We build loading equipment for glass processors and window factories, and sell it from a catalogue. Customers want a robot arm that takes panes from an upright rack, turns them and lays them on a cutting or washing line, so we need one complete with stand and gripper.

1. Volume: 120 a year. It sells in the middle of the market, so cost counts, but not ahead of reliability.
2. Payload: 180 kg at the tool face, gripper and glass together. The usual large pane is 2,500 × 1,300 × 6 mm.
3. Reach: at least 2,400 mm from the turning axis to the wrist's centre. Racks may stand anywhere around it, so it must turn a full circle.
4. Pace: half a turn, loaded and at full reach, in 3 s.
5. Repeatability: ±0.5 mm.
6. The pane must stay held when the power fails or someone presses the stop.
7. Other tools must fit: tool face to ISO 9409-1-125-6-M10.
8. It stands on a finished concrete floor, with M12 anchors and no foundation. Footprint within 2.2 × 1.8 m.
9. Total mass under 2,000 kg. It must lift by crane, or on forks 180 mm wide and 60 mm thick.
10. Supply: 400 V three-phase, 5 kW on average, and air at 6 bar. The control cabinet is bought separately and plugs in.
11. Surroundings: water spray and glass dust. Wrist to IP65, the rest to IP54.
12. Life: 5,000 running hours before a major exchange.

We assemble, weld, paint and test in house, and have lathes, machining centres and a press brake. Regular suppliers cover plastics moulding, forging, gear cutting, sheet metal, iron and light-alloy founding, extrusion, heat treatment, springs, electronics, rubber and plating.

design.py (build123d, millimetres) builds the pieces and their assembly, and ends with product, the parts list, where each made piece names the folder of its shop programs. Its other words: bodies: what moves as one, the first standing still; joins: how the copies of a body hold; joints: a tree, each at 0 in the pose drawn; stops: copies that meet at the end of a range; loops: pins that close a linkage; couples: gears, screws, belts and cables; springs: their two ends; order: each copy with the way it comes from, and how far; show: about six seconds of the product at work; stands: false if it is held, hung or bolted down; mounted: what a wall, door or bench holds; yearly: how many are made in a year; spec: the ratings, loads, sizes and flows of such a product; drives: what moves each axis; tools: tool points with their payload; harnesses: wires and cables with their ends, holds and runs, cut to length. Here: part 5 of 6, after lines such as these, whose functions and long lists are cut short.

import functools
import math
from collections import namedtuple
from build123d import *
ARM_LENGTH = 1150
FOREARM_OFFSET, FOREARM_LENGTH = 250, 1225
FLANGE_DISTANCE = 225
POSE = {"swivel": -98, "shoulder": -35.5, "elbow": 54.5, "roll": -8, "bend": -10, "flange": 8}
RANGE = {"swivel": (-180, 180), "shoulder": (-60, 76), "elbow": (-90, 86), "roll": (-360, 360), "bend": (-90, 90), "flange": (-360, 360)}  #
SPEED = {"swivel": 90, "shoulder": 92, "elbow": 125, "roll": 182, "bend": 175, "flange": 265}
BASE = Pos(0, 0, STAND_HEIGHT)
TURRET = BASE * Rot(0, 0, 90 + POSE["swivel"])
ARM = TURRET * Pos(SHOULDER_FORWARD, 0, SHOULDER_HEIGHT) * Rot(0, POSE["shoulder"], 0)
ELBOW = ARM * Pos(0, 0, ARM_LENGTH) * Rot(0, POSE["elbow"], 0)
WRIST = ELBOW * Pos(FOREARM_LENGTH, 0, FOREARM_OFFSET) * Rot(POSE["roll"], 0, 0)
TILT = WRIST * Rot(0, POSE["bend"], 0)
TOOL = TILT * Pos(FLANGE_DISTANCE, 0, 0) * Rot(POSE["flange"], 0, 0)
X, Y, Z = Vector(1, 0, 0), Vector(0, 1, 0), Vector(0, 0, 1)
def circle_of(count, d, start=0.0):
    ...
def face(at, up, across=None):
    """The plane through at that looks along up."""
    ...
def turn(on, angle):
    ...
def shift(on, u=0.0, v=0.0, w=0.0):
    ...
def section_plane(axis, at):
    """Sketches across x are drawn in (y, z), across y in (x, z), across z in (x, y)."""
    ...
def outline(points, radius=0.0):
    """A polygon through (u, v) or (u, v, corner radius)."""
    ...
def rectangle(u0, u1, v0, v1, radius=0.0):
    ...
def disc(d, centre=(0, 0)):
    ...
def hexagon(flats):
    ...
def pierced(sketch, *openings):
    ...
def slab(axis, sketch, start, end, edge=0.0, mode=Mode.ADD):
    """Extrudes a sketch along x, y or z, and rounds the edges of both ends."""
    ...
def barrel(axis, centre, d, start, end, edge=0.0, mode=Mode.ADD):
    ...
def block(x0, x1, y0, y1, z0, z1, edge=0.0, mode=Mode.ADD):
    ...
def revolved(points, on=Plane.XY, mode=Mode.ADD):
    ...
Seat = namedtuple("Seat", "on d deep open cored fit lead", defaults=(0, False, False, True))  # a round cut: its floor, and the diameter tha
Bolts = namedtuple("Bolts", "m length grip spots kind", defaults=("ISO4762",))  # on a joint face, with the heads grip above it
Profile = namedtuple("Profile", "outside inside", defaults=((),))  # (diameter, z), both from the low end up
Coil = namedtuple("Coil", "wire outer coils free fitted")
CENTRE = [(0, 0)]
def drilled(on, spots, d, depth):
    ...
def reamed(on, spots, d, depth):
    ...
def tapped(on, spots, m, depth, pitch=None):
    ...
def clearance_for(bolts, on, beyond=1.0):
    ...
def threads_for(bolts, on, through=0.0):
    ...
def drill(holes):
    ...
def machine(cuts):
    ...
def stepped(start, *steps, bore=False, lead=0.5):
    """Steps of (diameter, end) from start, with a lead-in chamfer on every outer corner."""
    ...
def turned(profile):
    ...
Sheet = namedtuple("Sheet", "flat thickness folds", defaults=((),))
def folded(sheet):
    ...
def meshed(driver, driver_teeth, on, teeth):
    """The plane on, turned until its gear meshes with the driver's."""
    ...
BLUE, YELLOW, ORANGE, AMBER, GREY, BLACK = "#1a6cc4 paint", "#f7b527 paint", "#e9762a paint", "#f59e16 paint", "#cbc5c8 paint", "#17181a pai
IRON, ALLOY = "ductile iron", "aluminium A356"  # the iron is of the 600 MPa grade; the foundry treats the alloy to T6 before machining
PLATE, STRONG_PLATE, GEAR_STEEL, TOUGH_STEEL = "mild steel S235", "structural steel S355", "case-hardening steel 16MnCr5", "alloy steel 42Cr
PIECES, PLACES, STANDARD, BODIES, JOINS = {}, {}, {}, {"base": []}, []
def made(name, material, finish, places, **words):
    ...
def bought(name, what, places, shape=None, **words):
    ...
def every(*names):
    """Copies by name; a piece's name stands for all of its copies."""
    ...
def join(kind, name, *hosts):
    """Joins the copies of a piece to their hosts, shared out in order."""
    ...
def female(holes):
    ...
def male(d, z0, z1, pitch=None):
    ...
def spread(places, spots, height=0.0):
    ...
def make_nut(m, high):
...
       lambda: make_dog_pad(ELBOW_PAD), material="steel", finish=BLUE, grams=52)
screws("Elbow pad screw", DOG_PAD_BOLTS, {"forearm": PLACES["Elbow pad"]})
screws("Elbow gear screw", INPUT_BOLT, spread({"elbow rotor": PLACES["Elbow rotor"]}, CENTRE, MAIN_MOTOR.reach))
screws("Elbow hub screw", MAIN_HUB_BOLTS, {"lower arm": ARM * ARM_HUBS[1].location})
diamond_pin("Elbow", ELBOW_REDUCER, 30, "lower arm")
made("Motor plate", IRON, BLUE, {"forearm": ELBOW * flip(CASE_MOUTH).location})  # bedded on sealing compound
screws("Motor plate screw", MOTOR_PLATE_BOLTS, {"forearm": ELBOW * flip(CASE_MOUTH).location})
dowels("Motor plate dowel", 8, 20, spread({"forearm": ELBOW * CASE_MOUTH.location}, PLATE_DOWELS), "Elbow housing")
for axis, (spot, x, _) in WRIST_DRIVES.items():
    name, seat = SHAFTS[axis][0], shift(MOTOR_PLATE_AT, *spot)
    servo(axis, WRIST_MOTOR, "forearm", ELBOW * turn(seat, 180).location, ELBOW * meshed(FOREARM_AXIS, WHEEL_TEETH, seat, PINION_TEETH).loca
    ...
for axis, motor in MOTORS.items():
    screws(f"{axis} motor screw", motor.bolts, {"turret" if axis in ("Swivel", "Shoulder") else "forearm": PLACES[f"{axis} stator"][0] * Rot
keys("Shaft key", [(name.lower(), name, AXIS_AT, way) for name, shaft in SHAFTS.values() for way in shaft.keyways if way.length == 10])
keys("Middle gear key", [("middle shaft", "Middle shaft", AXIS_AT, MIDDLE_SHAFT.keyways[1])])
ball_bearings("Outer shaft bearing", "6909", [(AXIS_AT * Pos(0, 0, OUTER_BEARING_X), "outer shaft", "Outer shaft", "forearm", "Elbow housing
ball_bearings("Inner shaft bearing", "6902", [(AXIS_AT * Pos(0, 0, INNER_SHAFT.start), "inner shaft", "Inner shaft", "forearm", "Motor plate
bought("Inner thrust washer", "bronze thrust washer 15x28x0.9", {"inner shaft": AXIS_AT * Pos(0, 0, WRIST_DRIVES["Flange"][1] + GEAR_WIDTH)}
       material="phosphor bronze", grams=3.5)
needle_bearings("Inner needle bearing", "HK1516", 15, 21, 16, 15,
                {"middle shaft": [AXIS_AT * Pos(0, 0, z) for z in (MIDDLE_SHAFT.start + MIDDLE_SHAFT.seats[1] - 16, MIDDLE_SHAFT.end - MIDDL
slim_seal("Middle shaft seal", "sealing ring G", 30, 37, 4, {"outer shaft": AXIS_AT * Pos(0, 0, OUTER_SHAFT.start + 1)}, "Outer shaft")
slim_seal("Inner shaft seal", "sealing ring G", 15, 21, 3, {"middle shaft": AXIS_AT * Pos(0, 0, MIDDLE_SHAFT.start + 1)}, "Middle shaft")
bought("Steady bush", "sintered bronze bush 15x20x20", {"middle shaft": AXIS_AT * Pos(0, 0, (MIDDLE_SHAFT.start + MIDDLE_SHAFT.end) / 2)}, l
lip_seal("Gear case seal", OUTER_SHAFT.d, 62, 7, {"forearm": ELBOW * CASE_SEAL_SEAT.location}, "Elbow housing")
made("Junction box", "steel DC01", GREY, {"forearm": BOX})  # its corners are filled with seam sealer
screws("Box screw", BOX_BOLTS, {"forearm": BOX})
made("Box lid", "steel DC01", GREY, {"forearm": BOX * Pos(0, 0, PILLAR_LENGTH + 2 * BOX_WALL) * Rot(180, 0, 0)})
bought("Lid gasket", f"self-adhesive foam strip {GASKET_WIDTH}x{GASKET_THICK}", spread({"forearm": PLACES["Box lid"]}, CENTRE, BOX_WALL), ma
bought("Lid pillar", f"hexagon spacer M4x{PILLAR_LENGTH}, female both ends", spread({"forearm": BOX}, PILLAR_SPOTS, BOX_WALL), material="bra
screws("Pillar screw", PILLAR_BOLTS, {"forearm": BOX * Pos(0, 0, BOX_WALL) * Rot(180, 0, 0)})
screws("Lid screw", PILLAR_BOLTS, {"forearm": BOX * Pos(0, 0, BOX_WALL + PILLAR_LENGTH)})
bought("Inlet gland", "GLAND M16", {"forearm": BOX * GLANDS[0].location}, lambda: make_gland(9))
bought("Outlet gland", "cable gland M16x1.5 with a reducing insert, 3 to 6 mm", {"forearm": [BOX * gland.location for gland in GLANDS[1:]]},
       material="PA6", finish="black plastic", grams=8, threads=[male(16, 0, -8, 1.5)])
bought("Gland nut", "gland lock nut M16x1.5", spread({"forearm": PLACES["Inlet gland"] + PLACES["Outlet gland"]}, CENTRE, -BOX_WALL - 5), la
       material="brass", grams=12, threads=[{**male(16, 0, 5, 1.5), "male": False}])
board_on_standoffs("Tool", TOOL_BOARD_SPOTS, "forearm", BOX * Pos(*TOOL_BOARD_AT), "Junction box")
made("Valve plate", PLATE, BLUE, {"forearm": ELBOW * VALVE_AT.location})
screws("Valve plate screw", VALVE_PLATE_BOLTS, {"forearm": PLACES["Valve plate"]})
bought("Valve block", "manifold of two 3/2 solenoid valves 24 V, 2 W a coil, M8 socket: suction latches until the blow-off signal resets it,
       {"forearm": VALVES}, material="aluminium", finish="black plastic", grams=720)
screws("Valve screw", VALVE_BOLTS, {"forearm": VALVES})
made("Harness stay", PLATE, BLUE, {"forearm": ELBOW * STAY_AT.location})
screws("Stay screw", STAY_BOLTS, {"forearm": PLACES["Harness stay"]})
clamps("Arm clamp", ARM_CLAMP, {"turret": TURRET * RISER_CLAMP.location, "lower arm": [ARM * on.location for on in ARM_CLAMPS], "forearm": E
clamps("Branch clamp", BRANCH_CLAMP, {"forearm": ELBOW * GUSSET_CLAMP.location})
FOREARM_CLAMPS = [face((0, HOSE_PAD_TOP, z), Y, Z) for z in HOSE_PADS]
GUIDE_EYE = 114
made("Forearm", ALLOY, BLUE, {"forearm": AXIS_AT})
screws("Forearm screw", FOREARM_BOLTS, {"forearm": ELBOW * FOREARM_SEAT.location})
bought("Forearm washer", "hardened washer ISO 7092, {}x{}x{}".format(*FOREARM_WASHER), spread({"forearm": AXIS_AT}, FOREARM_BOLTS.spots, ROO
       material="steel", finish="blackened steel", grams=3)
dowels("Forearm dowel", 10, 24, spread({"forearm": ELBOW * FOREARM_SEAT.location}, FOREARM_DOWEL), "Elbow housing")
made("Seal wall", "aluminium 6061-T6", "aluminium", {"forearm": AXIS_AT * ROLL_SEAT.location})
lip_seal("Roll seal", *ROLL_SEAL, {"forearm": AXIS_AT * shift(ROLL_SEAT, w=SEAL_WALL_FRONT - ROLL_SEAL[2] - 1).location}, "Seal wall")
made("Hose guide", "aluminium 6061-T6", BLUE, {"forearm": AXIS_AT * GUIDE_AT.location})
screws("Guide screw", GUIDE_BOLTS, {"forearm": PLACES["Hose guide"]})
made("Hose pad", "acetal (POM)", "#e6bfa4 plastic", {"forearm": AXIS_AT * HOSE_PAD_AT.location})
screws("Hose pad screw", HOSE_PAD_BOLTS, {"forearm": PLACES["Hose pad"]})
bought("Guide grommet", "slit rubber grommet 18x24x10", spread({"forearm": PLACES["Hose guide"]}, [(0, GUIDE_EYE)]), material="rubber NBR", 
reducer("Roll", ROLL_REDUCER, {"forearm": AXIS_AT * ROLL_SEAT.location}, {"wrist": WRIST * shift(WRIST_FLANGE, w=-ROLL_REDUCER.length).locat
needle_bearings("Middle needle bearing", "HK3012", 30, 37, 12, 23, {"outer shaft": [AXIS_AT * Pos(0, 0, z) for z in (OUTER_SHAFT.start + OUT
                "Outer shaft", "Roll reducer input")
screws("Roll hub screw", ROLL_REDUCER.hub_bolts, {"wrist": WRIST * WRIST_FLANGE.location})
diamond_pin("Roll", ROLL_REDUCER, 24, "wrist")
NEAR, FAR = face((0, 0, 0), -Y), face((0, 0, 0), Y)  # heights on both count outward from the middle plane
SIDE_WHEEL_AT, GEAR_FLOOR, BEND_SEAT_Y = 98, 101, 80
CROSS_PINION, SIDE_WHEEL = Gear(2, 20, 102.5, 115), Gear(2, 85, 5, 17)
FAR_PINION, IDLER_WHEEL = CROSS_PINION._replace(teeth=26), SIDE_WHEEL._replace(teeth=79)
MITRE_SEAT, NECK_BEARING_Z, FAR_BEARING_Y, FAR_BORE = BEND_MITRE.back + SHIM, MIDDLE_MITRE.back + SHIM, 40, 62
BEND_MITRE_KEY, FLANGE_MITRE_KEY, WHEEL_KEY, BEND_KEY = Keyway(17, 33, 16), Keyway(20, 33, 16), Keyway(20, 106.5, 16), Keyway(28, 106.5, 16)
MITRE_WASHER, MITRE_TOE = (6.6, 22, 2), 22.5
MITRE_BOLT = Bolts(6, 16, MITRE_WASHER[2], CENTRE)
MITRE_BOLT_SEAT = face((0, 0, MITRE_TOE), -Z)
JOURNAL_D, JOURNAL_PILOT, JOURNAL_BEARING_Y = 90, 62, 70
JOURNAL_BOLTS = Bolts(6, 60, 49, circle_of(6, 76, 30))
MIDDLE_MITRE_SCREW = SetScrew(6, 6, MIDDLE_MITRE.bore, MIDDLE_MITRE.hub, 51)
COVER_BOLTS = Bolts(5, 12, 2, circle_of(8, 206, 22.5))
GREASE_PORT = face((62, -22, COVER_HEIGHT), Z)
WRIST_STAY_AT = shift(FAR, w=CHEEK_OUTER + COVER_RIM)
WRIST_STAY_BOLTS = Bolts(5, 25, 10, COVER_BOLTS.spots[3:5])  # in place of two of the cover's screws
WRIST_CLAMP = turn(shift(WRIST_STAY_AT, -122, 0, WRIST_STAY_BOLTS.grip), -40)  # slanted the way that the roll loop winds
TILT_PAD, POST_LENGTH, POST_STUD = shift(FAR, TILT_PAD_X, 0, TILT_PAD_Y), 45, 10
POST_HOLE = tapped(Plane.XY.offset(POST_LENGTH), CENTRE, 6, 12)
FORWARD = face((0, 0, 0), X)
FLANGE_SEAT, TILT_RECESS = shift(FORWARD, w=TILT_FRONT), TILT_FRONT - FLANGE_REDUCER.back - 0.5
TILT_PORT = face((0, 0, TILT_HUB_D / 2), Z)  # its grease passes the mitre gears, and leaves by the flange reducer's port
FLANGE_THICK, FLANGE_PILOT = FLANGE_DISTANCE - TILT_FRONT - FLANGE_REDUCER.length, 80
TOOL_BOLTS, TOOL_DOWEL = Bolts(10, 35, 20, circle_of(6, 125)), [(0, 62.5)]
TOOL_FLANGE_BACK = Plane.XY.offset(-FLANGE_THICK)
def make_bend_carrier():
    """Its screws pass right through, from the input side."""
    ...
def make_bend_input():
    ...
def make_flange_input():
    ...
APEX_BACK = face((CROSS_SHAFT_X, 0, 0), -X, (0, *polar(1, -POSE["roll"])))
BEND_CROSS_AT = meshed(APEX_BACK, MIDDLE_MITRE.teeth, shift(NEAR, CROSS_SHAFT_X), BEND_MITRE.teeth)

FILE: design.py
FLANGE_CROSS_AT = meshed(APEX_BACK, SMALL_MITRE.teeth, shift(FAR, CROSS_SHAFT_X), SMALL_MITRE.teeth)
BEND_CROSS, FLANGE_CROSS = WRIST * BEND_CROSS_AT.location, WRIST * FLANGE_CROSS_AT.location
BEND_INPUT = WRIST * meshed(BEND_CROSS_AT, CROSS_PINION.teeth, NEAR, SIDE_WHEEL.teeth).location
IDLER = WRIST * meshed(FLANGE_CROSS_AT, FAR_PINION.teeth, FAR, IDLER_WHEEL.teeth).location
FLANGE_INPUT = meshed(Plane(IDLER), FLANGE_MITRE.teeth, Plane(TILT * FORWARD.location), FLANGE_MITRE.teeth).location
CROSS_SHAFTS = [(BEND_CROSS, "bend cross shaft", "Bend cross shaft"), (FLANGE_CROSS, "flange cross shaft", "Flange cross shaft")]
TOOL_FACE = TOOL * FORWARD.location
made("Wrist housing", IRON, BLUE, {"wrist": WRIST})  # bedded on the roll reducer's carrier with sealing compound, which also shuts the dowel's hole
made("Wrist cover", ALLOY, BLUE, {"wrist": [WRIST * shift(side, w=CHEEK_OUTER).location for side in (NEAR, FAR)]})  # bedded on sealing compound

screws("Wrist cover screw", COVER_BOLTS._replace(spots=CENTRE), {"wrist": [cover * Pos(*spot) for cover, taken in zip(PLACES["Wrist cover"], ((), WRIST_STAY_BOLTS.spots))
                                                                           for spot in COVER_BOLTS.spots if spot not in taken]})
made("Wrist stay", "aluminium 6061-T6", BLUE, {"wrist": WRIST * WRIST_STAY_AT.location})
screws("Wrist stay screw", WRIST_STAY_BOLTS, {"wrist": PLACES["Wrist stay"]})
made("Tilt body", IRON, BLUE, {"tilt": TILT})  # its faces toward the journal and the bend reducer's carrier are bedded on sealing compound
bought("Clamp post", f"hexagon spacer M6x{POST_LENGTH}, male and female", spread({"tilt": TILT * TILT_PAD.location}, clamp_bolts(HOSE_CLAMP).spots), material="steel", finish="zinc steel", grams=50,
       threads=[male(6, 0, -POST_STUD), *female(POST_HOLE)])
made("Tilt journal", "steel C45", "steel", {"tilt": TILT * FAR.location})
screws("Journal screw", JOURNAL_BOLTS, {"tilt": TILT * shift(FAR, w=TILT_HALF).location})
for place, body, name in CROSS_SHAFTS:
    made(name, GEAR_STEEL, "steel", {body: place})
made("Idler shaft", TOUGH_STEEL, "steel", {"idler": IDLER})
made("Side wheel", GEAR_STEEL, "steel", spread({"bend input": BEND_INPUT}, CENTRE, SIDE_WHEEL_AT))
made("Idler wheel", GEAR_STEEL, "steel", spread({"idler": IDLER}, CENTRE, SIDE_WHEEL_AT))
reducer("Bend", BEND_REDUCER, {"wrist": WRIST * shift(NEAR, w=BEND_SEAT_Y).location}, {"tilt": TILT * shift(NEAR, w=BEND_SEAT_Y).location}, {"bend input": BEND_INPUT}, make_bend_input, make_bend_carrier)
screws("Bend hub screw", BEND_REDUCER.hub_bolts, {"tilt": TILT * shift(NEAR, w=TILT_HALF).location})
dowels("Bend dowel", BEND_REDUCER.dowel, 16, spread({"tilt": TILT * shift(NEAR, w=TILT_HALF).location}, BEND_REDUCER.dowel_spots), "Bend reducer carrier")
reducer("Flange", FLANGE_REDUCER, {"tilt": TILT * FLANGE_SEAT.location}, {"tool": TOOL_FACE * Pos(0, 0, TILT_FRONT - FLANGE_DISTANCE)}, {"flange input": FLANGE_INPUT}, make_flange_input)
# The carrier is open behind its input shaft, so that an anvil bears on the shaft while bearing and gear are pressed on. A cap then shuts it
bought("Carrier cap", "sealing cap EC 30x8 NBR", spread({"tool": PLACES["Flange reducer carrier"]}, CENTRE, FLANGE_REDUCER.length - 4), lambda: make_dowel(FLANGE_REDUCER.bore + 0.2, 8),
       material="rubber NBR", finish="black rubber", grams=6)
join("press", "Carrier cap", "Flange reducer carrier")
made("Tool flange", "steel C45", "blackened steel", {"tool": TOOL_FACE})
screws("Flange hub screw", FLANGE_REDUCER.hub_bolts, {"tool": TOOL_FACE * TOOL_FLANGE_BACK.location})
diamond_pin("Flange", FLANGE_REDUCER, 24, "tool")
APEX = WRIST * APEX_BACK.location
for name, mitre, grams, places in (("Flange mitre gear", FLANGE_MITRE, 180, {"idler": IDLER, "flange input": FLANGE_INPUT}), ("Mitre gear", BEND_MITRE, 150, {"bend cross shaft": BEND_CROSS}),
                                   ("Middle mitre gear", MIDDLE_MITRE, 240, {"middle shaft": APEX}), ("Small mitre gear", SMALL_MITRE, 55, {"inner shaft": APEX, "flange cross shaft": FLANGE_CROSS})):
    bought(name, f"case-hardened and ground mitre gear, module {mitre.module}, {mitre.teeth} teeth, bore {mitre.bore} with keyway", places, material="steel", finish="steel", grams=grams)
    shim = (mitre.bore, min(mitre.nose, mitre.bore + 7 + 3 * (mitre.bore > 25)))
    bought(f"{name} shim", "graded shim ring DIN 988 {:g}x{:g}x{}".format(*shim, SHIM), spread({body: place for body, place in places.items() if body != "inner shaft"}, CENTRE, mitre.back),
           functools.partial(make_ring, shim[0] + 0.1, shim[1], SHIM), material="steel")
PIECES["Middle mitre gear"]["threads"] = female(set_screw_hole(MIDDLE_MITRE_SCREW))
join("press", "Side wheel", "Bend reducer input")
join("press", "Idler wheel", "Idler shaft")
join("press", "Mitre gear", "Bend cross shaft")
join("press", "Flange mitre gear", "Idler shaft", "Flange reducer input")
join("press", "Small mitre gear", "Inner shaft", "Flange cross shaft")
set_screws("Middle gear screw", MIDDLE_MITRE_SCREW, {"middle shaft": APEX})
bought("Mitre gear washer", "washer ISO 7094, {}x{}x{}".format(*MITRE_WASHER), {"bend cross shaft": BEND_CROSS * MITRE_BOLT_SEAT.location}, lambda: make_ring(*MITRE_WASHER), material="steel", grams=5)
screws("Mitre gear screw", MITRE_BOLT, {"bend cross shaft": PLACES["Mitre gear washer"]})
bought("Inner thrust bearing", "needle thrust bearing AXK1528 with two washers, one graded to set the backlash, {}x{}x{}".format(*THRUST_BEARING), spread({"inner shaft": APEX}, CENTRE, SMALL_MITRE.back),
       lambda: make_ring(THRUST_BEARING[0] + 0.1, *THRUST_BEARING[1:]), material="bearing steel 100Cr6", grams=10)
made("Neck spacer", "steel C45", "steel", {"wrist": APEX})
bought("Thrust bearing", "needle thrust bearing AXK1024 with washer AS1024, 10x24x3", spread({body: place for place, body, _ in CROSS_SHAFTS}, CENTRE, CROSS_PINION.z1),
       lambda: make_ring(10, 24, 3), material="bearing steel 100Cr6", grams=6)  # between each cross shaft and its cover
keys("Wrist key", [("idler", "Idler shaft", IDLER, FLANGE_MITRE_KEY), ("idler", "Idler shaft", IDLER, WHEEL_KEY), ("flange input", "Flange reducer input", FLANGE_INPUT, FLANGE_MITRE_KEY)])
keys("Mitre key", [("bend cross shaft", "Bend cross shaft", BEND_CROSS, BEND_MITRE_KEY)])
keys("Small mitre key", [("flange cross shaft", "Flange cross shaft", FLANGE_CROSS, SMALL_MITRE_KEY)])
ball_bearings("Neck bearing", "6206", [(APEX * Pos(0, 0, NECK_BEARING_Z), "middle shaft", "Middle shaft", "wrist", "Wrist housing")], sliding=True)
for name, number, y, (place, body, shaft) in (("Bend cross bearing", "6003", MITRE_SEAT, CROSS_SHAFTS[0]), ("Bend pinion bearing", "6805", 93, CROSS_SHAFTS[0]),
                                              ("Flange cross bearing", "6305", FAR_BEARING_Y, CROSS_SHAFTS[1]), ("Flange pinion bearing", "6206", 84, CROSS_SHAFTS[1])):
    ball_bearings(name, number, [(place * Pos(0, 0, y), body, shaft, "wrist", "Wrist housing")])
ball_bearings("Idler bearing", "6304", [(IDLER * Pos(0, 0, MITRE_SEAT), "idler", "Idler shaft", "tilt", "Tilt journal")])
ball_bearings("Idler wheel bearing", "6004", [(IDLER * Pos(0, 0, SIDE_WHEEL_AT - 12), "idler", "Idler shaft", "tilt", "Tilt journal")])
ball_bearings("Input bearing", "6305", [(FLANGE_INPUT * Pos(0, 0, MITRE_SEAT), "flange input", "Flange reducer input", "tilt", "Tilt body")])
ball_bearings("Tilt bearing", "6918", [(WRIST * shift(FAR, w=JOURNAL_BEARING_Y).location, "tilt", "Tilt journal", "wrist", "Wrist housing")])
lip_seal("Tilt seal", JOURNAL_D, 110, 12, {"wrist": WRIST * shift(FAR, w=56).location}, "Wrist housing")
bought("Flush plug", "socket screw plug DIN 906 M10x1", {"forearm": [*ports_of("Roll", ROLL_REDUCER, 0.5), *ports_of("Elbow", ELBOW_REDUCER, 0.5)],
                                                         "wrist": PLACES["Wrist cover"][1] * shift(GREASE_PORT, w=-0.5).location,
                                                         "tilt": [TILT * shift(TILT_PORT, w=-0.5).location, *ports_of("Flange", FLANGE_REDUCER, 0.5)]},
       material="steel", finish="blackened steel", grams=4, threads=[male(10, 0, -8, 1)])
bought("Grease plug", "screw plug DIN 910 M10x1", {"wrist": PLACES["Wrist cover"][0] * GREASE_PORT.location,
                                                  "turret": [*[TURRET * port.location for port in TURRET_PORTS], *ports_of("Swivel", SWIVEL_REDUCER), *ports_of("Shoulder", SHOULDER_REDUCER)],
                                                  "forearm": [ELBOW * port.location for port in ELBOW_PORTS]},
       lambda: make_hex_plug(10), material="steel", finish="zinc steel", grams=12, threads=[male(10, 0, -8, 1)])

# ---------------------------------------------------------------- gripper: a welded spine, three crossbars, nine bought cups on spring plungers

ROW_PITCH, CUP_PITCH, MIDDLE_ROW = 450, 600, -150
ROWS = [MIDDLE_ROW + k * ROW_PITCH for k in (1, 0, -1)]
CUP_SPOTS = [(k * CUP_PITCH, 0) for k in (-1, 0, 1)]
SPINE_HALF, SPINE_WALL, BAR_BACK, BAR_FRONT = 84, 6, 85, 145
CROSSBAR = Tube(40, BAR_FRONT - BAR_BACK, 3, 4, -655, 655)
BAR_BOLTS = Bolts(10, 16, CROSSBAR.wall, [(-55, 0), (55, 0)])
BAR_SEAT = Plane.XY.offset(-CROSSBAR.height / 2)
BAR_FACE = Plane.XY.offset(CROSSBAR.height / 2)
CROSSBAR_HOLES = drilled(BAR_FACE, BAR_BOLTS.spots, 18, CROSSBAR.wall + 1) + clearance_for(BAR_BOLTS, BAR_SEAT) + drilled(BAR_FACE, CUP_SPOTS, 24.25, CROSSBAR.height + 1)
NOTCH, SPINE_WINDOW = CROSSBAR.width / 2 + 0.5, (70, 42)
SPINE_END = ROW_PITCH + CROSSBAR.width / 2  # the sides end flush with the outer crossbars
SPINE_UPPER = [(BAR_BACK - 0.5, NOTCH), (BAR_FRONT, NOTCH), (BAR_FRONT, ROW_PITCH - NOTCH), (BAR_BACK - 0.5, ROW_PITCH - NOTCH), (BAR_BACK - 0.5, SPINE_END), (72, SPINE_END, 4),
               (13, 235, 400), (-18, 50, 300)]
SPINE_SIDE_SHEET = Sheet(pierced(outline([(x, MIDDLE_ROW + side * z, *r) for side in (1, -1) for x, z, *r in SPINE_UPPER[::side]]), disc(80, SPINE_WINDOW)), SPINE_WALL)
HUB_PLATE_SHEET = Sheet(pierced(rectangle(-SPINE_HALF, SPINE_HALF, -88, 88), disc(FLANGE_PILOT - 4)), TOOL_BOLTS.grip)
HUB_PLATE_SEATS = [Seat(Plane.XY.offset(-1), FLANGE_PILOT, TOOL_BOLTS.grip + 1, FLANGE_PILOT - 4, fit=True)]
HUB_PLATE_HOLES = clearance_for(TOOL_BOLTS, Plane.XY) + reamed(Plane.XY.offset(TOOL_BOLTS.grip), TOOL_DOWEL, 10.03, TOOL_BOLTS.grip + 2)
BAR_SEAT_HALF = [(SPINE_HALF, -40), (SPINE_HALF, CROSSBAR.width / 2), (23, CROSSBAR.width / 2, 2), (23, -23, 22)]  # open round the plunger's nut
BAR_SEAT_SHEET = Sheet(outline([(side * y, *rest) for side in (1, -1) for y, *rest in BAR_SEAT_HALF[::side]]), 12)
BAR_SEAT_HOLES = threads_for(BAR_BOLTS, Plane.XY.offset(BAR_SEAT_SHEET.thickness), BAR_SEAT_SHEET.thickness)
WEB_THICK, WEB_X = SPINE_WALL, BAR_FRONT - 12
EJECTOR_Z = -235
EJECTOR_BOLTS = Bolts(5, 16, 10, [(-58, 0), (58, 0)])
UPPER_WEB_SHEET = Sheet(pierced(rectangle(-SPINE_HALF, SPINE_HALF, ROWS[1] + 28, ROWS[0] - 28), disc(148), disc(60, (0, 170))), WEB_THICK)
LOWER_WEB_SHEET = Sheet(pierced(rectangle(-SPINE_HALF, SPINE_HALF, ROWS[2] + 28, ROWS[1] - 28), disc(60, (0, -330)), disc(60, (0, -470))), WEB_THICK)
LOWER_WEB_HOLES = threads_for(EJECTOR_BOLTS, shift(Plane.XY, 0, EJECTOR_Z, WEB_THICK), WEB_THICK)
SPINE_CLAMP = face((112, SPINE_HALF + SPINE_WALL, -30), Y)
SPINE_SIDE_HOLES = threads_for(clamp_bolts(HOSE_CLAMP), shift(Plane.XY, SPINE_CLAMP.origin.X, SPINE_CLAMP.origin.Z, SPINE_WALL), SPINE_WALL)
CENTRING_RING_PROFILE = Profile(stepped(-8, (FLANGE_PILOT - 0.03, 0))[:-1] + stepped(0, (FLANGE_PILOT + 0.08, TOOL_BOLTS.grip), (FLANGE_PILOT + 6, TOOL_BOLTS.grip + 3))[1:],
                                stepped(-8, (FLANGE_PILOT - 16, TOOL_BOLTS.grip + 3), bore=True))

# Plunger and cup count z from the crossbar's front face. The spring lies inside the plunger's guide
GUIDE_END, STEM_D, CUP_TRAVEL, CUP_NOSE, CUP_BACK, CUP_RIM, CUP_FACE, CUP_D = 80, 18, 15, 106, 124, 150, 175, 180
GUIDE_TAIL, STEM_TAIL = -CROSSBAR.height - 15, 14
GUIDE_FLOOR = GUIDE_TAIL + 5
CUP_SPRING = Coil(2, 19, 9, STEM_TAIL - GUIDE_FLOOR + 11, STEM_TAIL - GUIDE_FLOOR)
GUIDE_THREAD, STEM_THREAD = male(24, GUIDE_TAIL, -CROSSBAR.height + 1, 1.5), male(14, CUP_NOSE + 14, CUP_NOSE, 1)
CUP_GUIDE_PROFILE = Profile(stepped(GUIDE_TAIL, (24, 0), (25, GUIDE_END), lead=1), stepped(GUIDE_TAIL, (6, GUIDE_FLOOR), (STEM_D + 2.5, 20), (STEM_D, GUIDE_END), bore=True, lead=0))
CUP_STEM_PROFILE = Profile(stepped(STEM_TAIL, (STEM_D + 2, 20), (STEM_D - 0.05, GUIDE_END + CUP_TRAVEL), (25, CUP_NOSE), (14, CUP_NOSE + 14), lead=0.3))
CUP_PORT = face((0, 34, CUP_BACK), -Z)
CUP_PLATE_HOLES = tapped(face((0, 0, CUP_NOSE), -Z), CENTRE, 14, 16, 1) + tapped(CUP_PORT, CENTRE, 10, 12, 1)
BELL = [(0, CUP_NOSE), (32, CUP_NOSE, 1), (34, CUP_BACK, 3), (142, CUP_BACK, 20), (152, CUP_RIM), (134, CUP_RIM), (126, CUP_BACK + 10, 10), (0, CUP_BACK + 10)]
LIP = [(134, CUP_RIM), (156, CUP_RIM, 2), (160, CUP_RIM + 7, 8), (CUP_D, CUP_FACE - 9, 8), (CUP_D, CUP_FACE), (CUP_D - 12, CUP_FACE), (CUP_D - 16, CUP_FACE - 7, 6), (134, CUP_RIM + 8, 3)]
GLASS, GLASS_CENTRE = (2550, 1320, 6), (0, -35)


def make_spine_side():
    return plate(SPINE_SIDE_SHEET, SPINE_SIDE_HOLES)


def make_hub_plate():
    with BuildPart() as hub:
        folded(HUB_PLATE_SHEET)
        machine(HUB_PLATE_SEATS)
        drill(HUB_PLATE_HOLES)
    return hub.part


def make_bar_seat():
    return plate(BAR_SEAT_SHEET, BAR_SEAT_HOLES)


def make_upper_web():
    return plate(UPPER_WEB_SHEET)


def make_lower_web():
    return plate(LOWER_WEB_SHEET, LOWER_WEB_HOLES)


def make_centring_ring():
    return lathe_piece(CENTRING_RING_PROFILE)


def make_crossbar():
    with BuildPart() as bar:
        box_tube(CROSSBAR)
        saw_off(CROSSBAR.start, -X)
        saw_off(CROSSBAR.end, X)
        drill(CROSSBAR_HOLES)
    return bar.part


def make_end_cap():
    w, h = CROSSBAR.width / 2, CROSSBAR.height / 2
    with BuildPart() as cap:
        slab("z", rectangle(-w, w, -h, h, CROSSBAR.radius), 0, 5)
        slab("z", pierced(rectangle(3 - w, w - 3, 3 - h, h - 3, 2), rectangle(5 - w, w - 5, 5 - h, h - 5, 1)), -14, 0)
    return cap.part


def make_cup_guide():
    with BuildPart() as guide:
        slab("z", hexagon(30), 0, 8)
        barrel("z", (0, 0), 23, 0, 8, mode=Mode.SUBTRACT)
        turned(CUP_GUIDE_PROFILE)
    return guide.part


def make_cup_stem():
    return lathe_piece(CUP_STEM_PROFILE)


def make_cup_spring():
    return make_coil(CUP_SPRING)


def make_cup_plate():
    with BuildPart() as bell:
        revolved(BELL)
        drill(CUP_PLATE_HOLES)
    return bell.part


def make_cup_lip():
    with BuildPart() as lip:
        revolved(LIP)
    return lip.part


def make_fitting(*ways):
    with BuildPart() as fitting:
        barrel("z", (0, 0), 10, -7, 0)
        slab("z", hexagon(14), 0, 6)
        barrel("z", (0, 0), 14, 6, 24)
        for way in ways:
            add(Solid.make_cylinder(6.5, 18, face((0, 0, 16), way)))
        barrel("z", (0, 0), 6, -7, 20, mode=Mode.SUBTRACT)
        for way in ways:
            add(Solid.make_cylinder(2.5, 18, face((0, 0, 16), way)), mode=Mode.SUBTRACT)
    return fitting.part


def make_ejector():
    with BuildPart() as ejector:
        slab("z", rectangle(-66, 66, -22, 22, 3), 0, EJECTOR_BOLTS.grip)
        block(-48, 48, -22, 22, 5, 50, 3)
        barrel("z", (-25, 0), 30, 45, 95, 3)  # silencer
        drill(clearance_for(EJECTOR_BOLTS, Plane.XY))
    return ejector.part


def make_glass_pane():
    return plate(Sheet(rectangle(-GLASS[0] / 2, GLASS[0] / 2, -GLASS[1] / 2, GLASS[1] / 2), GLASS[2]))


BARS = [TOOL_FACE * Pos(0, z, (BAR_BACK + BAR_FRONT) / 2) for z in ROWS]
CUPS = [TOOL_FACE * Pos(y, z, BAR_FRONT) for z in ROWS for y, _ in CUP_SPOTS]
CUP_BODIES = {f"cup {k}": cup for k, cup in enumerate(CUPS, 1)}
made("Hub plate", PLATE, AMBER, {"tool": TOOL_FACE})
made("Spine side", PLATE, AMBER, {"tool": [TOOL * section_plane("y", y).location for y in (-SPINE_HALF, SPINE_HALF + SPINE_WALL)]})
made("Bar seat", PLATE, AMBER, {"tool": [TOOL_FACE * Pos(0, z, BAR_BACK - BAR_SEAT_SHEET.thickness) * Rot(0, 0, angle) for z, angle in zip(ROWS, (0, 0, 180))]})
made("Upper web", PLATE, AMBER, {"tool": TOOL_FACE * Pos(0, 0, WEB_X)})
made("Lower web", PLATE, AMBER, {"tool": TOOL_FACE * Pos(0, 0, WEB_X)})
for host in every("Spine side"):
    for guest in ("Hub plate", "Bar seat", "Upper web", "Lower web"):
        join("weld", guest, host)
made("Centring ring", "steel C45", "blackened steel", {"tool": TOOL_FACE})
join("press", "Centring ring", "Hub plate")
dowels("Tool dowel", 10, 24, spread({"tool": TOOL_FACE}, TOOL_DOWEL), "Tool flange")
screws("Tool screw", TOOL_BOLTS, {"tool": TOOL_FACE})
made("Crossbar", PLATE, "#f6cf6a paint", {"tool": BARS})
screws("Crossbar screw", BAR_BOLTS, {"tool": [bar * BAR_SEAT.location for bar in BARS]})
bought("End cap", "ribbed tube plug 60x40", {"tool": [bar * face((x, 0, 0), (x, 0, 0), Y).location for bar in BARS for x in (CROSSBAR.start, CROSSBAR.end)]}, material="LDPE", finish="black plastic", grams=15)
join("press", "End cap", "Crossbar")
PLUNGER = f"spring plunger M24x1.5 for suction cups, {CUP_TRAVEL} stroke, non-rotating, inner spring {CUP_SPRING.wire} x {CUP_SPRING.outer}, free length {CUP_SPRING.free}, 3.6 N/mm"
SUCTION_CUP = f"bell suction cup {CUP_D} for glass, NBR lip on an aluminium plate, side port M10x1"
bought("Cup guide", PLUNGER, {"tool": CUPS}, material="steel", finish="zinc steel", grams=290, threads=[GUIDE_THREAD])
bought("Cup stem", PLUNGER, CUP_BODIES, material="stainless steel", finish="stainless steel", grams=220, threads=[STEM_THREAD])
bought("Cup spring", PLUNGER, spread({"tool": CUPS}, CENTRE, GUIDE_FLOOR), material="spring steel", finish="steel", grams=15)
bought("Guide nut", "ISO4035 M24x1.5", spread({"tool": CUPS}, CENTRE, -CROSSBAR.height - 12), lambda: make_nut(24, 12))
bought("Cup plate", SUCTION_CUP, CUP_BODIES, material="aluminium", finish="aluminium", grams=590, threads=female(CUP_PLATE_HOLES))
bought("Cup lip", SUCTION_CUP, CUP_BODIES, material="rubber NBR", finish="#7d726e rubber", grams=150)
join("glue", "Cup lip", "Cup plate")  # vulcanised on by its maker
for name, what, ways, places in (("Cross fitting", "three-way", (X, -X, Z), {body: cup * CUP_PORT.location for body, cup in list(CUP_BODIES.items())[1::3]}),
                                 ("Elbow fitting", "elbow", (X,), {body: cup * turn(CUP_PORT, 90 * (k % 3)).location for k, (body, cup) in enumerate(CUP_BODIES.items()) if k % 3 != 1})):
    bought(name, f"push-in {what} fitting for 8 mm hose, M10x1", places, functools.partial(make_fitting, *ways), material="brass", finish="nickel", grams=25, threads=[male(10, 0, -7, 1)])
EJECTOR = TOOL_FACE * Pos(0, EJECTOR_Z, WEB_X + WEB_THICK)
bought("Ejector", "multi-stage vacuum ejector with three check valves, blow-off port and 24 V vacuum switch", {"tool": EJECTOR}, material="aluminium", finish="aluminium", grams=650)
screws("Ejector screw", EJECTOR_BOLTS, {"tool": EJECTOR})
clamps("Hose clamp", HOSE_CLAMP, {"forearm": [AXIS_AT * on.location for on in FOREARM_CLAMPS], "wrist": WRIST * WRIST_CLAMP.location, "tilt": TILT * shift(TILT_PAD, w=POST_LENGTH).location,
                                  "tool": TOOL * SPINE_CLAMP.location})
bought("Glass pane", "float glass {} x {} x {}".format(*GLASS), {"tool": TOOL_FACE * Pos(*GLASS_CENTRE, BAR_FRONT + CUP_FACE)}, material="glass", finish="clear", grams=round(math.prod(GLASS) * 0.0025), prop=True)


# ---------------------------------------------------------------- wiring
# The controller stands in a cabinet of its own; its two-channel stop circuit cuts the drives and drops the brakes.
# 400 V from drive stages 1 to 3, 21 A rated and 53 A peak each: Power socket, three screened 6 mm2 cores to each main motor.
# 400 V from drive stages 4 to 6, 8.5 A rated and 21 A peak each: Wrist power socket, one screened 3x1.5 cable to each wrist motor.
# Earth: a wire to each motor, whose contacts take its screens at both ends, and the Power socket's middle pin to a stud of its own on the connector plate.
# 24 V from the six brake outputs, 1 A each: two wires to each motor.
# 5 V, 0.6 A, and six serial inputs: Encoder socket, screened pairs to the battery board (3.6 V backup cell, 0.14 mA, seven years), screened pairs to each encoder.
# Every encoder screen ends on a drain pin at both ends; the board joins them, and its plated holes bond them to the connector plate and the socket's shell.
# 24 V, 0.5 A, two valve outputs and two vacuum inputs: User socket, screened 6-core cable, tool board, valves and vacuum switch.
# Air at 6 bar: union, 10 mm hose, valves (suction latches, so the vacuum stays on in a stop), ejector, cups.

def point(frame, *local):
    return [round(v, 3) for v in (frame * Pos(*local or (0, 0, 0))).position]


def way(frame, local=Z):
    return [round(v, 7) for v in (frame * Pos(Vector(local))).position - frame.position]


def via(frame, *spots):
    return [point(frame, *spot) for spot in spots]

def place_of(copy):
    piece, _, number = copy.rpartition("-")
    return PLACES[piece][int(number) - 1]


def end(copy, by, at, out, row=None, **words):
    place = place_of(copy)
    return {"on": copy, "by": by, "at": point(place, *at), "out": way(place, out), "row": way(place, row or face(at, out).x_dir), **words}


def held(copy, height, direction=X):
    return {"by": copy, "at": point(place_of(copy), 0, 0, height), "along": way(place_of(copy), direction)}


def breakout(frame, at, direction):
    return {"at": point(frame, *at), "along": way(frame, Vector(direction).normalized())}


def tied(*stations):
    return {"via": list(stations), "cover": "ties"}


def wrapped(*stations):
    return {"via": list(stations), "cover": "white spiral"}


def sleeved(*stations):
    return {"via": list(stations), "cover": "sleeve"}


def cable(kind, d, start, finish, nets, colours, amps, first_pin=1, pins=None):
    pins = pins or range(1, len(nets) + 1)
    return {"kind": kind, "d": d, "from": start, "to": finish,
            "cores": [[net, str(first_pin + k), str(pin), colour, current] for k, (net, pin, colour, current) in enumerate(zip(nets, pins, colours, amps))]}


def encoder_nets(axis):
    return ["+5V", "GND", "BAT", "GND", f"{axis.upper()}_D+", f"{axis.upper()}_D-", "SCREEN"]


AXES = ("Swivel", "Shoulder", "Elbow", *WRIST_DRIVES)
USER_NETS, VALVE_NETS, SWITCH_NETS = ["+24V_IN", "0V", "SUCK", "BLOW", "VACUUM", "LEAK"], ["SUCK", "BLOW", "0V"], ["+24V", "LEAK", "0V", "VACUUM"]
PHASE_COLOURS, SIGNAL_COLOURS = ("brown", "black", "grey"), ("brown", "white", "blue", "black", "grey", "pink")
# The harness is plugged and clamped to the connector plate on the bench. It is drawn up through the sleeve as the plate goes in, and the turret's clamp is shut last.
ON_BENCH = {"after": "Battery board screw-1"}


def socket_pins(name):
    """In a power socket, phases and earths stand on the outer ring, 6 mm of air apart, and the brake pairs on the inner one, over 8 mm from them."""
    if name not in POWER_SOCKETS:
        return circle_of(6, 9) + circle_of(12, 18) + CENTRE
    barrel_d = PANEL_SOCKETS[name][2]
    outer, inner = circle_of(12, barrel_d - 8), circle_of(6, barrel_d - 30, 15)
    return [spot for k in range(3) for spot in outer[4 * k:4 * k + 4] + inner[2 * k:2 * k + 2]] + CENTRE


ENDS = {name.lower(): end(f"{name} socket-1", "ferrule", (0, 0, SOCKET_BACK), -Z, **ON_BENCH,
                          pins={str(k): point(place_of(f"{name} socket-1"), *spot, SOCKET_BACK) for k, spot in enumerate(socket_pins(name), 1)}) for name in PANEL_SOCKETS}
ARM_CABLES, ARM_WIRES = [], [["PE", "power.19", "earth.1", "6 mm2 green-yellow"]]
for k, axis in enumerate(AXES):
    main, name = axis not in WRIST_DRIVES, axis.lower()
    for part, suffix, (mouth, out, d) in zip(("brake", "encoder"), ("motor", "encoder"), sockets(MOTORS[axis])):
        ENDS[f"{name} {suffix}"] = end(f"{axis} {part}-1", "M40 6" if d > 20 else "M17 6" if suffix == "motor" else "M12 8", mouth, out, keyed="lead length and axis number")
    ENDS[f"{name} header"] = {"board": "Battery board-1", "ref": f"J{k + 1}", "keyed": "axis number", **ON_BENCH}
    socket, motor, pin = "power" if main else "wrist power", f"{name} motor", 1 + 6 * (k % 3)
    phases = [f"{axis.upper()}_{core}" for core in "UVW"]
    if main:
        ARM_CABLES += [cable("1x6 screened PTFE torsion cable 600 V", 4.8, socket, motor, [net], [colour], [21], pin + n, [n + 1]) for n, (net, colour) in enumerate(zip(phases, PHASE_COLOURS))]
    else:
        ARM_CABLES.append(cable("3x1.5 screened PTFE torsion cable 600 V", 5, socket, motor, phases, PHASE_COLOURS, [8.5] * 3, pin))
    ARM_WIRES += [[net, f"{socket}.{pin + n}", f"{motor}.{n + 1}", f"{size} mm2 PTFE 600 V {colour}", amps] for n, (net, size, colour, amps) in enumerate((
        ("PE", 6 if main else 1.5, "green-yellow", 0), (f"{axis.upper()}_BRAKE+", 0.5, "red", 1), (f"{axis.upper()}_BRAKE-", 0.5, "blue", 1)), 3)]
    ARM_CABLES.append(cable("3x2x0.14 screened twisted torsion cable with drain wire", 5, f"{name} header", f"{name} encoder", encoder_nets(axis), (*SIGNAL_COLOURS, "bare"), [0.1, 0.1] + [0] * 5))
ARM_CABLES += [cable("6x0.14 screened torsion cable", 5, "user", "tool board", USER_NETS, SIGNAL_COLOURS, [0.1, 0.3, 0.1, 0.2, 0, 0]),
               {"kind": "black PU hose 10x6.5", "d": 10, "from": "air", "to": "valves"}]
ENCODER_SOCKET = ENDS.pop("encoder")
for name, frame, out in (("swivel motor", TURRET, -Z), ("swivel encoder", TURRET, -Z), ("shoulder motor", TURRET, -Z), ("shoulder encoder", TURRET, -Z), ("elbow motor", ELBOW, -Y),
                         ("elbow encoder", ELBOW, Z), ("bend motor", ELBOW, -Z), ("bend encoder", ELBOW, -Z)):  # angled plugs
    ENDS[name].update(exit=way(frame, out), row=list(Vector(ENDS[name]["out"]).cross(Vector(way(frame, out)))))
ENDS.update({"tool board": {"board": "Tool board-1", "ref": "J1", "fitted_in_place": True}, "air": end("Air union-1", "fitting", (0, 0, -14), -Z, **ON_BENCH),
             "valves": end("Valve block-1", "fitting", (10, 0, 9), -X), "earth": end("Earth screw-1", "ring M6", (0, 0, -PANEL_THICK), Y, row=-Z, **ON_BENCH)})
# The sleeved trunk hangs straight in the swivel's axis, clear of the bore, and is clamped without twist at swivel 0. Its upright 520 takes each half turn:
# 345 degrees a metre, where the cables bear 400; the PU air hose is sheared 3%
ARM_HARNESS = {
    "name": "Arm", "after": "Branch clamp screw-1", "ends": ENDS, "cables": ARM_CABLES, "wires": ARM_WIRES,
    "holds": {"base": {**held("Trunk clamp-1", TRUNK_CLAMP.height), "after": "Trunk clamp screw-1"}, "turret": {**held("Trunk clamp-2", TRUNK_CLAMP.height), "after": "Trunk clamp screw-3"},
              **{f"arm {k}": held(f"Arm clamp-{k}", ARM_CLAMP.height) for k in range(1, 6)}, "gusset": held("Branch clamp-1", BRANCH_CLAMP.height), "gland": held("Inlet gland-1", 10, Z),
              "headers": breakout(BASE, (-30, -425, 175), (0, 0.3, -1)), "tunnel": breakout(BASE, (-10, -290, 72), (0.1, 1, -0.15)),
              "fork": breakout(TURRET, (58, 74, 520), (0, 0.1, -1)), "window": breakout(TURRET, (175, -215, 400), (0.1, -1, 0)),
              "top": breakout(ELBOW, (-70, 175, 280), (-0.7, -0.7, -0.3)), "rear": breakout(ELBOW, (-130, 10, 205), (0.1, -1, -0.3))},
    "runs": [*[[f"{axis.lower()} header", length, "headers"] for axis, length in zip(AXES, (100, 100, 105, 90, 90, 95))], tied("headers", 200, "tunnel"),
             tied("power", 215, "tunnel"), tied("wrist power", 215, "tunnel"), ["user", 255, "tunnel"], ["air", 280, "tunnel"], ["earth", 240, "tunnel"],
             tied("tunnel", 176, "base"), sleeved("base", 640, *via(BASE, (0, -25, 95), (0, 0, 190), (0, 0, 400)), "turret"),
             sleeved("turret", 285, *via(TURRET, (25, 35, 688), (52, 70, 630)), "fork"), wrapped("fork", 460, *via(TURRET, (85, 108, 462), (150, 60, 435), (168, -60, 425)), "window"),
             wrapped("window", 235, *via(TURRET, (168, -300, 405), (145, -295, 470)), "swivel motor"),
             wrapped("window", 400, *via(TURRET, (150, -310, 420), (60, -320, 480), (-20, -290, 540)), "swivel encoder"),
             wrapped("window", 250, *via(TURRET, (195, -290, 385), (245, -265, 400)), "shoulder motor"),
             ["window", 385, *via(TURRET, (190, -280, 440), (220, -255, 600)), "shoulder encoder"],
             {"via": ["fork", 505, *via(TURRET, (50, 110, 420), (55, 180, 370), (130, 222, 358), (188, 262, 362), (186, 294, 410)), "arm 1", 640, *via(ARM, (-30, 300, -40)), "arm 2", 261, "arm 3", 261, "arm 4",
                      620, *via(ARM, (5, 285, ARM_LENGTH)), "arm 5", 240, *via(ELBOW, (30, 260, 310)), "top"], "cover": "braid"},
             sleeved("top", 175, "flange motor"), ["top", 240, "flange encoder"], ["top", 540, *via(ELBOW, (-105, 70, 305), (20, -50, 380)), "valves"], sleeved("top", 200, "rear"),
             sleeved("rear", 215, "bend motor"), ["rear", 175, "bend encoder"], sleeved("rear", 175, *via(ELBOW, (-122, -70, 183)), "roll motor"), ["rear", 105, "roll encoder"],
             sleeved("rear", 430, *via(ELBOW, (-90, -130, 150), (50, -150, 115)), "gusset"), sleeved("gusset", 400, *via(ELBOW, (115, -180, -75), (10, -255, -110)), "elbow motor"),
             ["rear", 260, *via(ELBOW, (-125, -110, 175)), "elbow encoder"], {"via": ["gusset", 670, *via(ELBOW, (215, -160, -85), (360, -181, -60), (455, -181, 80)), "gland"], "cover": "conduit 6"}, ["gland", 73, "tool board"]]}
DATA_NETS = ["+5V_IN", "GND", *[net for axis in AXES for net in encoder_nets(axis)[4:6]], "SCREEN"]
ENCODER_LEAD = {
    "name": "Encoder lead", "after": "Battery board screw-1", "ends": {"socket": ENCODER_SOCKET, "board": {"board": "Battery board-1", "ref": "J7"}},
    "runs": [["socket", 240, *via(BASE, (40, -425, 195), (-45, -420, 210)), "board"]],
    "cables": [cable("7x2x0.14 screened twisted pair cable with drain wire", 7.4, "socket", "board", DATA_NETS, ("red", "black", *("blue", "white") * 6, "bare"), [0.6, 0.6] + [0] * 13)]}
BATTERY_LEAD = {
    "name": "Battery lead", "after": "Battery board screw-1", "ends": {"holder": end("Battery holder-1", "lead", (0, 0, HOLDER_BACK), -Z, pitch=8), "board": {"board": "Battery board-1", "ref": "BT1"}},
    "runs": [{"via": ["holder", 305, *via(BASE, (80, -420, 150), (60, -430, 250)), "board"], "cover": "twisted"}],
    "wires": [["CELL", "holder.1", "board.1", "AWG24 red"], ["GND", "holder.2", "board.2", "AWG24 black"]]}
# The valves' M8 socket has its two coils on pins 4 and 2, and their common on pin 3.
VALVE_LEAD = {
    "name": "Valve lead", "after": "Hose clamp screw-1", "holds": {"gland": held("Outlet gland-2", 10, Z)},
    "ends": {"board": {"board": "Tool board-1", "ref": "J2", "fitted_in_place": True}, "valves": end("Valve block-1", "M8 4", (20, -27, 10), -Y)},
    "runs": [["board", 70, "gland", 95, "valves"]], "cables": [cable("3x0.25 cable", 4.5, "board", "valves", VALVE_NETS, ("black", "white", "blue"), [0.1, 0.2, 0.2], pins=(4, 2, 3))]}

# The roll loop winds round the wrist's neck, the bend loop folds over the far cover, and the flange loop winds round the flange's barrel.
# Each is clamped at both ends and cut for its own axis's whole range, so no axis takes length from another.
# The roll loop holds a whole turn of slack, and so hangs well below the neck
TOOL_LINES = {
    "name": "Tool lines", "after": "Hose clamp screw-1",
    "ends": {"board": {"board": "Tool board-1", "ref": "J3", "fitted_in_place": True}, "switch": end("Ejector-1", "M8 4", (48, 0, 40), X),
             **{f"{job} valve": end("Valve block-1", "fitting", (150, y, 9), X) for job, y in (("suck", -14), ("blow", 14))},
             **{f"{job} port": end("Ejector-1", "fitting", (48, y, 24), X) for job, y in (("suck", -12), ("blow", 12))}},
    "holds": {"gland": held("Outlet gland-1", 10, Z), **{name: held(f"Hose clamp-{k}", HOSE_CLAMP.height) for k, name in enumerate(("root", "front", "wrist", "tilt", "spine"), 1)}},
    "runs": [["board", 85, "gland", 305, "root"], ["suck valve", 240, "root"], ["blow valve", 225, "root"],
             sleeved("root", 171, "front"),
             sleeved("front", 1040, *via(ELBOW, (863, 0, FOREARM_OFFSET + GUIDE_EYE)), *via(WRIST, (-262, -68, 92), (-210, -112, 20), (-185, -85, -70), (-170, 40, -120), (-185, 160, -100)), "wrist"),
             sleeved("wrist", 262, *via(WRIST, (-20, 170, 50)), "tilt"),
             sleeved("tilt", 940, *via(TILT, (190, 215, -20), (140, 350, -20), (230, 440, 0), (310, 330, 10), (265, 170, 0)), "spine"),
             *[["spine", length, *via(TOOL, (190, 112, -90), (175, 125, -200)), name] for name, length in (("switch", 290), ("suck port", 315), ("blow port", 300))]],
    "cables": [cable("4x0.25 robot cable", 4.8, "board", "switch", SWITCH_NETS, SIGNAL_COLOURS, [0.05, 0, 0.05, 0]),
               *[{"kind": "black PU hose 6x4", "d": 6, "from": f"{job} valve", "to": f"{job} port"} for job in ("suck", "blow")]]}


def vacuum_hose(name, start, finish, length, *points):
    return {"name": name, "after": "Lid screw-1", "ends": {"a": start, "b": finish}, "runs": [["a", length, *points, "b"]], "cables": [{"kind": "black PU hose 8x5.5", "d": 8, "from": "a", "to": "b"}]}


ROW_FEEDS = (((35, 22, 28), Y, 610, ((45, -100, 175), (45, 260, 175))), ((-35, 22, 28), Y, 145, ()), ((0, -22, 28), -Y, 355, ((0, -480, 172),)))
VACUUM_HOSES = [vacuum_hose(f"Row hose {k}", end("Ejector-1", "fitting", port, out), end(f"Cross fitting-{k}", "fitting", (0, 0, 34), Z), length, *via(TOOL_FACE, *spots))
                for k, (port, out, length, spots) in enumerate(ROW_FEEDS, 1)]
VACUUM_HOSES += [vacuum_hose(f"Cup hose {k + 1}", end(f"Cross fitting-{k // 2 + 1}", "fitting", (18 * side, 0, 16), X * side), end(f"Elbow fitting-{k + 1}", "fitting", (18, 0, 16), X), 567)
                 for k, side in enumerate((-1, 1) * 3)]


def supply_lead(name, start, kind, d, drop, lane=None):
    """drop: the length and the points from the connector plate to the floor."""
    length, *spots = drop
    runs, holds = [["robot", length, *via(Pos(), *spots[:-1]), "cabinet" if lane is None else "floor"]], {}
    if lane is not None:
        covered, front, x = LANES[lane]
        holds = {"floor": breakout(Pos(), spots[-1], X), "drum": breakout(Pos(), (x, 0, 385 + 10 * lane), (-0.15, 1, 0))}
        spots = [(x - 60, 170, 390), (x - 190, 400, 290), (x - 210, 740, 225), (x - 210, 880, 40), (x - 210, 1000, d / 2)]
        runs += [{"via": ["floor", covered, *via(Pos(), (front, -950, 30), (front, -740, 225), (front / 2 + 100, -520, 275), (x - 70, -330, 305 + 20 * lane), (x - 5, -170, 360)), "drum"],
                  "cover": "grey sleeve"}, ["drum", 1180, *via(Pos(), *spots[:-1]), "cabinet"]]
    cabinet = {"by": "open", "at": list(spots[-1]), "out": way(Pos(), (Vector(spots[-2]) - Vector(spots[-1])).normalized())}
    return {"name": name, "ends": {"robot": start, "cabinet": cabinet}, "holds": holds, "runs": runs, "cables": [{"kind": kind, "d": d, "from": "robot", "to": "cabinet"}]}


def plugged(name):
    return {**end(f"{name} socket-1", "heavy-duty", (0, 0, PLUG_END), Z), "drawn": f"{name} plug-1"}


# Three leads turn on the floor and cross the stand in sleeves, toward the cabinet behind it: sleeved length, x at the rail, x beside the drum
LANES = [(1250, 180, 310), (1330, 270, 340), (1450, 375, 365)]
SUPPLY_LEADS = [
    supply_lead("Encoder cable", plugged("Encoder"), "grey screened signal cable", 15, (700, (45, -710, 360), (-5, -810, 160), (-35, -930, 30), (75, -1020, 9)), 0),
    supply_lead("Power lead", plugged("Power"), "grey screened power cable", 24, (690, (-15, -720, 300), (-50, -810, 150), (-60, -960, 30), (90, -1060, 13)), 1),
    supply_lead("Wrist power lead", plugged("Wrist power"), "grey screened power cable", 17, (745, (-78, -710, 272), (-92, -800, 150), (-100, -980, 30), (130, -1100, 12)), 2),
    supply_lead("User lead", plugged("User"), "black signal cable", 11, (665, (-100, -690, 370), (-125, -790, 160), (-140, -880, 15), (-150, -1000, 6))),
    supply_lead("Air line", end("Air union-1", "fitting", (0, 0, 26), Z), "black PU hose 10x6.5", 10, (820, (-30, -610, 485), (-125, -700, 400), (-150, -790, 160), (-165, -880, 15), (-175, -1000, 5))),
]
HARNESSES = [ARM_HARNESS, ENCODER_LEAD, BATTERY_LEAD, VALVE_LEAD, TOOL_LINES, *VACUUM_HOSES, *SUPPLY_LEADS]


# ---------------------------------------------------------------- joints and drives

def hinge(name, on, moves, frame, axis=Z, **words):
    return {"name": name, "type": "hinge", "on": on, "moves": moves, "at": point(frame), "axis": way(frame, axis), **words}


def robot_axis(name, on, moves, frame, axis, **words):
    return hinge(name, on, moves, frame, axis, range=[end - POSE[name] for end in RANGE[name]], **words)


def spinner(body, on, frame):
    return hinge(body, on, body, frame)


def geared(follows, drive, ratio, follower, driver, **words):
    return {"follows": follows, "drive": drive, "ratio": ratio, "between": every(follower, driver), **words}


def reduced(follows, axis, unit):
    return geared(follows, axis.lower(), unit.ratio, f"{axis} reducer input", f"{axis} reducer carrier", unit=True)

JOINTS = [
    robot_axis("swivel", "base", "turret", TURRET * Pos(0, 0, 210), Z),
    robot_axis("shoulder", "turret", "lower arm", ARM * Pos(0, 20, 0), Y),
    robot_axis("elbow", "lower arm", "forearm", ELBOW * Pos(0, 100, 0), Y),
    robot_axis("roll", "forearm", "wrist", WRIST * Pos(-265, 0, 0), X),
    robot_axis("bend", "wrist", "tilt", TILT, Y),
    robot_axis("flange", "tilt", "tool", TOOL * Pos(-50, 0, 0), X),
    hinge("balancer swing", "turret", "balancer", CAN, Y),
    {"name": "balancer stroke", "type": "slide", "on": "balancer", "moves": "balancer rod", "at": point(CAN, 0, 0, CAN_FRONT - BUSH_LENGTH / 2), "axis": way(CAN)},
    hinge("stop lever", "base", "stop lever", PLACES["Stop lever"][0], range=[-LEVER_SWING, LEVER_SWING]),
    *[{"name": body, "type": "slide", "on": "tool", "moves": body, "at": point(cup, 0, 0, 40), "axis": way(cup), "range": [-CUP_TRAVEL, 0]} for body, cup in CUP_BODIES.items()],
    spinner("centre gear", "turret", PLACES["Centre gear"][0]),
    *[spinner(f"{axis.lower()} rotor", "turret", PLACES[f"{axis} rotor"][0]) for axis in ("Swivel", "Shoulder")],
    *[spinner(f"{axis.lower()} rotor", "forearm", PLACES[f"{axis} rotor"][0]) for axis in ("Elbow", *WRIST_DRIVES)],
    spinner("outer shaft", "forearm", AXIS_AT * Pos(0, 0, OUTER_BEARING_X)),
    spinner("middle shaft", "wrist", AXIS_AT * Pos(0, 0, APEX_X - 60)),
    spinner("inner shaft", "wrist", AXIS_AT * Pos(0, 0, APEX_X - 60)),
    spinner("bend cross shaft", "wrist", BEND_CROSS),
    spinner("bend input", "wrist", BEND_INPUT),
    spinner("flange cross shaft", "wrist", FLANGE_CROSS),
    spinner("idler", "tilt", IDLER),
    spinner("flange input", "tilt", FLANGE_INPUT),
]
SWIVEL_STAGE, REAR_STAGE, SIDE_STAGE = CENTRE_GEAR.teeth / SWIVEL_PINION.teeth, WHEEL_TEETH / PINION_TEETH, SIDE_WHEEL.teeth / CROSS_PINION.teeth
FAR_STAGE = IDLER_WHEEL.teeth / FAR_PINION.teeth
# The wrist is coupled: the bend rotor also turns with roll, the flange rotor with roll and bend. Each couple follows one joint only
COUPLES = [
    reduced("centre gear", "Swivel", SWIVEL_REDUCER),
    geared("swivel rotor", "centre gear", SWIVEL_STAGE, "Swivel pinion", "Centre gear"),
    reduced("shoulder rotor", "Shoulder", SHOULDER_REDUCER),
    reduced("elbow rotor", "Elbow", ELBOW_REDUCER),
    reduced("outer shaft", "Roll", ROLL_REDUCER),
    geared("roll rotor", "outer shaft", -REAR_STAGE, "Roll pinion", "Roll wheel"),
    reduced("bend input", "Bend", BEND_REDUCER),
    geared("bend cross shaft", "bend input", -SIDE_STAGE, "Bend cross shaft", "Side wheel-1"),
    geared("middle shaft", "bend cross shaft", 1, "Middle mitre gear", "Mitre gear-1"),
    geared("bend rotor", "middle shaft", -REAR_STAGE, "Bend pinion", "Bend wheel"),
    reduced("flange input", "Flange", FLANGE_REDUCER),
    geared("idler", "flange input", -1, "Flange mitre gear-1", "Flange mitre gear-2"),
    geared("flange cross shaft", "idler", -FAR_STAGE, "Flange cross shaft", "Idler wheel"),
    geared("inner shaft", "flange cross shaft", 1, "Small mitre gear-1", "Small mitre gear-2"),
    geared("flange rotor", "inner shaft", -REAR_STAGE, "Flange pinion", "Flange wheel"),
]


def springs(names, length, start, finish):
    return [{"copy": copy, "from": [start, point(place_of(copy))], "to": [finish, point(place_of(copy), 0, 0, length)]} for copy in names]


def drive(axis, motor, ratio, efficiency, **words):
    return {"joint": axis.lower(), "by": every(f"{axis} stator", f"{axis} rotor"), "rated": round(motor.rated * ratio * efficiency, -1), "peak": round(motor.peak * ratio * efficiency, -1),
            "speed": SPEED[axis.lower()], "brake": True, **words}


DRIVES = [
    # The swivel's current is limited to spare the lower arm, and the shoulder's to spare its buffers.
    drive("Swivel", LONG_MOTOR, SWIVEL_STAGE * SWIVEL_REDUCER.ratio, 0.75, peak=7600),
    drive("Shoulder", MAIN_MOTOR, SHOULDER_REDUCER.ratio, 0.8, peak=13100),
    drive("Elbow", MAIN_MOTOR, ELBOW_REDUCER.ratio, 0.8),
    drive("Roll", WRIST_MOTOR, REAR_STAGE * ROLL_REDUCER.ratio, 0.7),
    drive("Bend", WRIST_MOTOR, REAR_STAGE * SIDE_STAGE * BEND_REDUCER.ratio, 0.7, **{"with": "roll"}),
    # The flange's current is limited to spare the last mitre pair. Its motor turns with roll as well as with bend
    drive("Flange", WRIST_MOTOR, REAR_STAGE * FAR_STAGE * FLANGE_REDUCER.ratio, 0.65, peak=1400, **{"with": "bend"}),
]


# ---------------------------------------------------------------- order of assembly

def put(frame, direction, travel, *names):
    return {"put": every(*names), "from": way(frame, direction), "travel": travel}


def first(*names):
    return {"put": every(*names)}


def along(name, direction=Z, travel=80):
    """A step for each way that the copies of a piece come from, along their own axes."""
    ways = {}
    for copy in every(name):
        piece, _, number = copy.rpartition("-")
        ways.setdefault(tuple(round(v, 5) + 0.0 for v in way(PLACES[piece][int(number) - 1], direction)), []).append(copy)
    return [{"put": group, "from": list(key), "travel": travel} for key, group in ways.items()]


def screw_length(name):
    return int(PIECES[name]["bought"].rpartition("x")[2])


def screwed(name):
    return along(name, Z, screw_length(name) + 1)


def in_neck(name, travel):
    """A ring of screws or washers between two flanges: each comes in from the side."""
    middle = sum((place.position for place in PLACES[name]), Vector()) / len(PLACES[name])
    return [{"put": [copy], "path": [way(place, Z * travel), way(Pos(), (place.position - middle).normalized() * 200)]} for copy, place in zip(every(name), PLACES[name])]


def screwed_in_neck(name):
    return in_neck(name, screw_length(name) + 1)


def rings(name, number=1):
    return f"{name} inner-{number}", f"{name} outer-{number}"
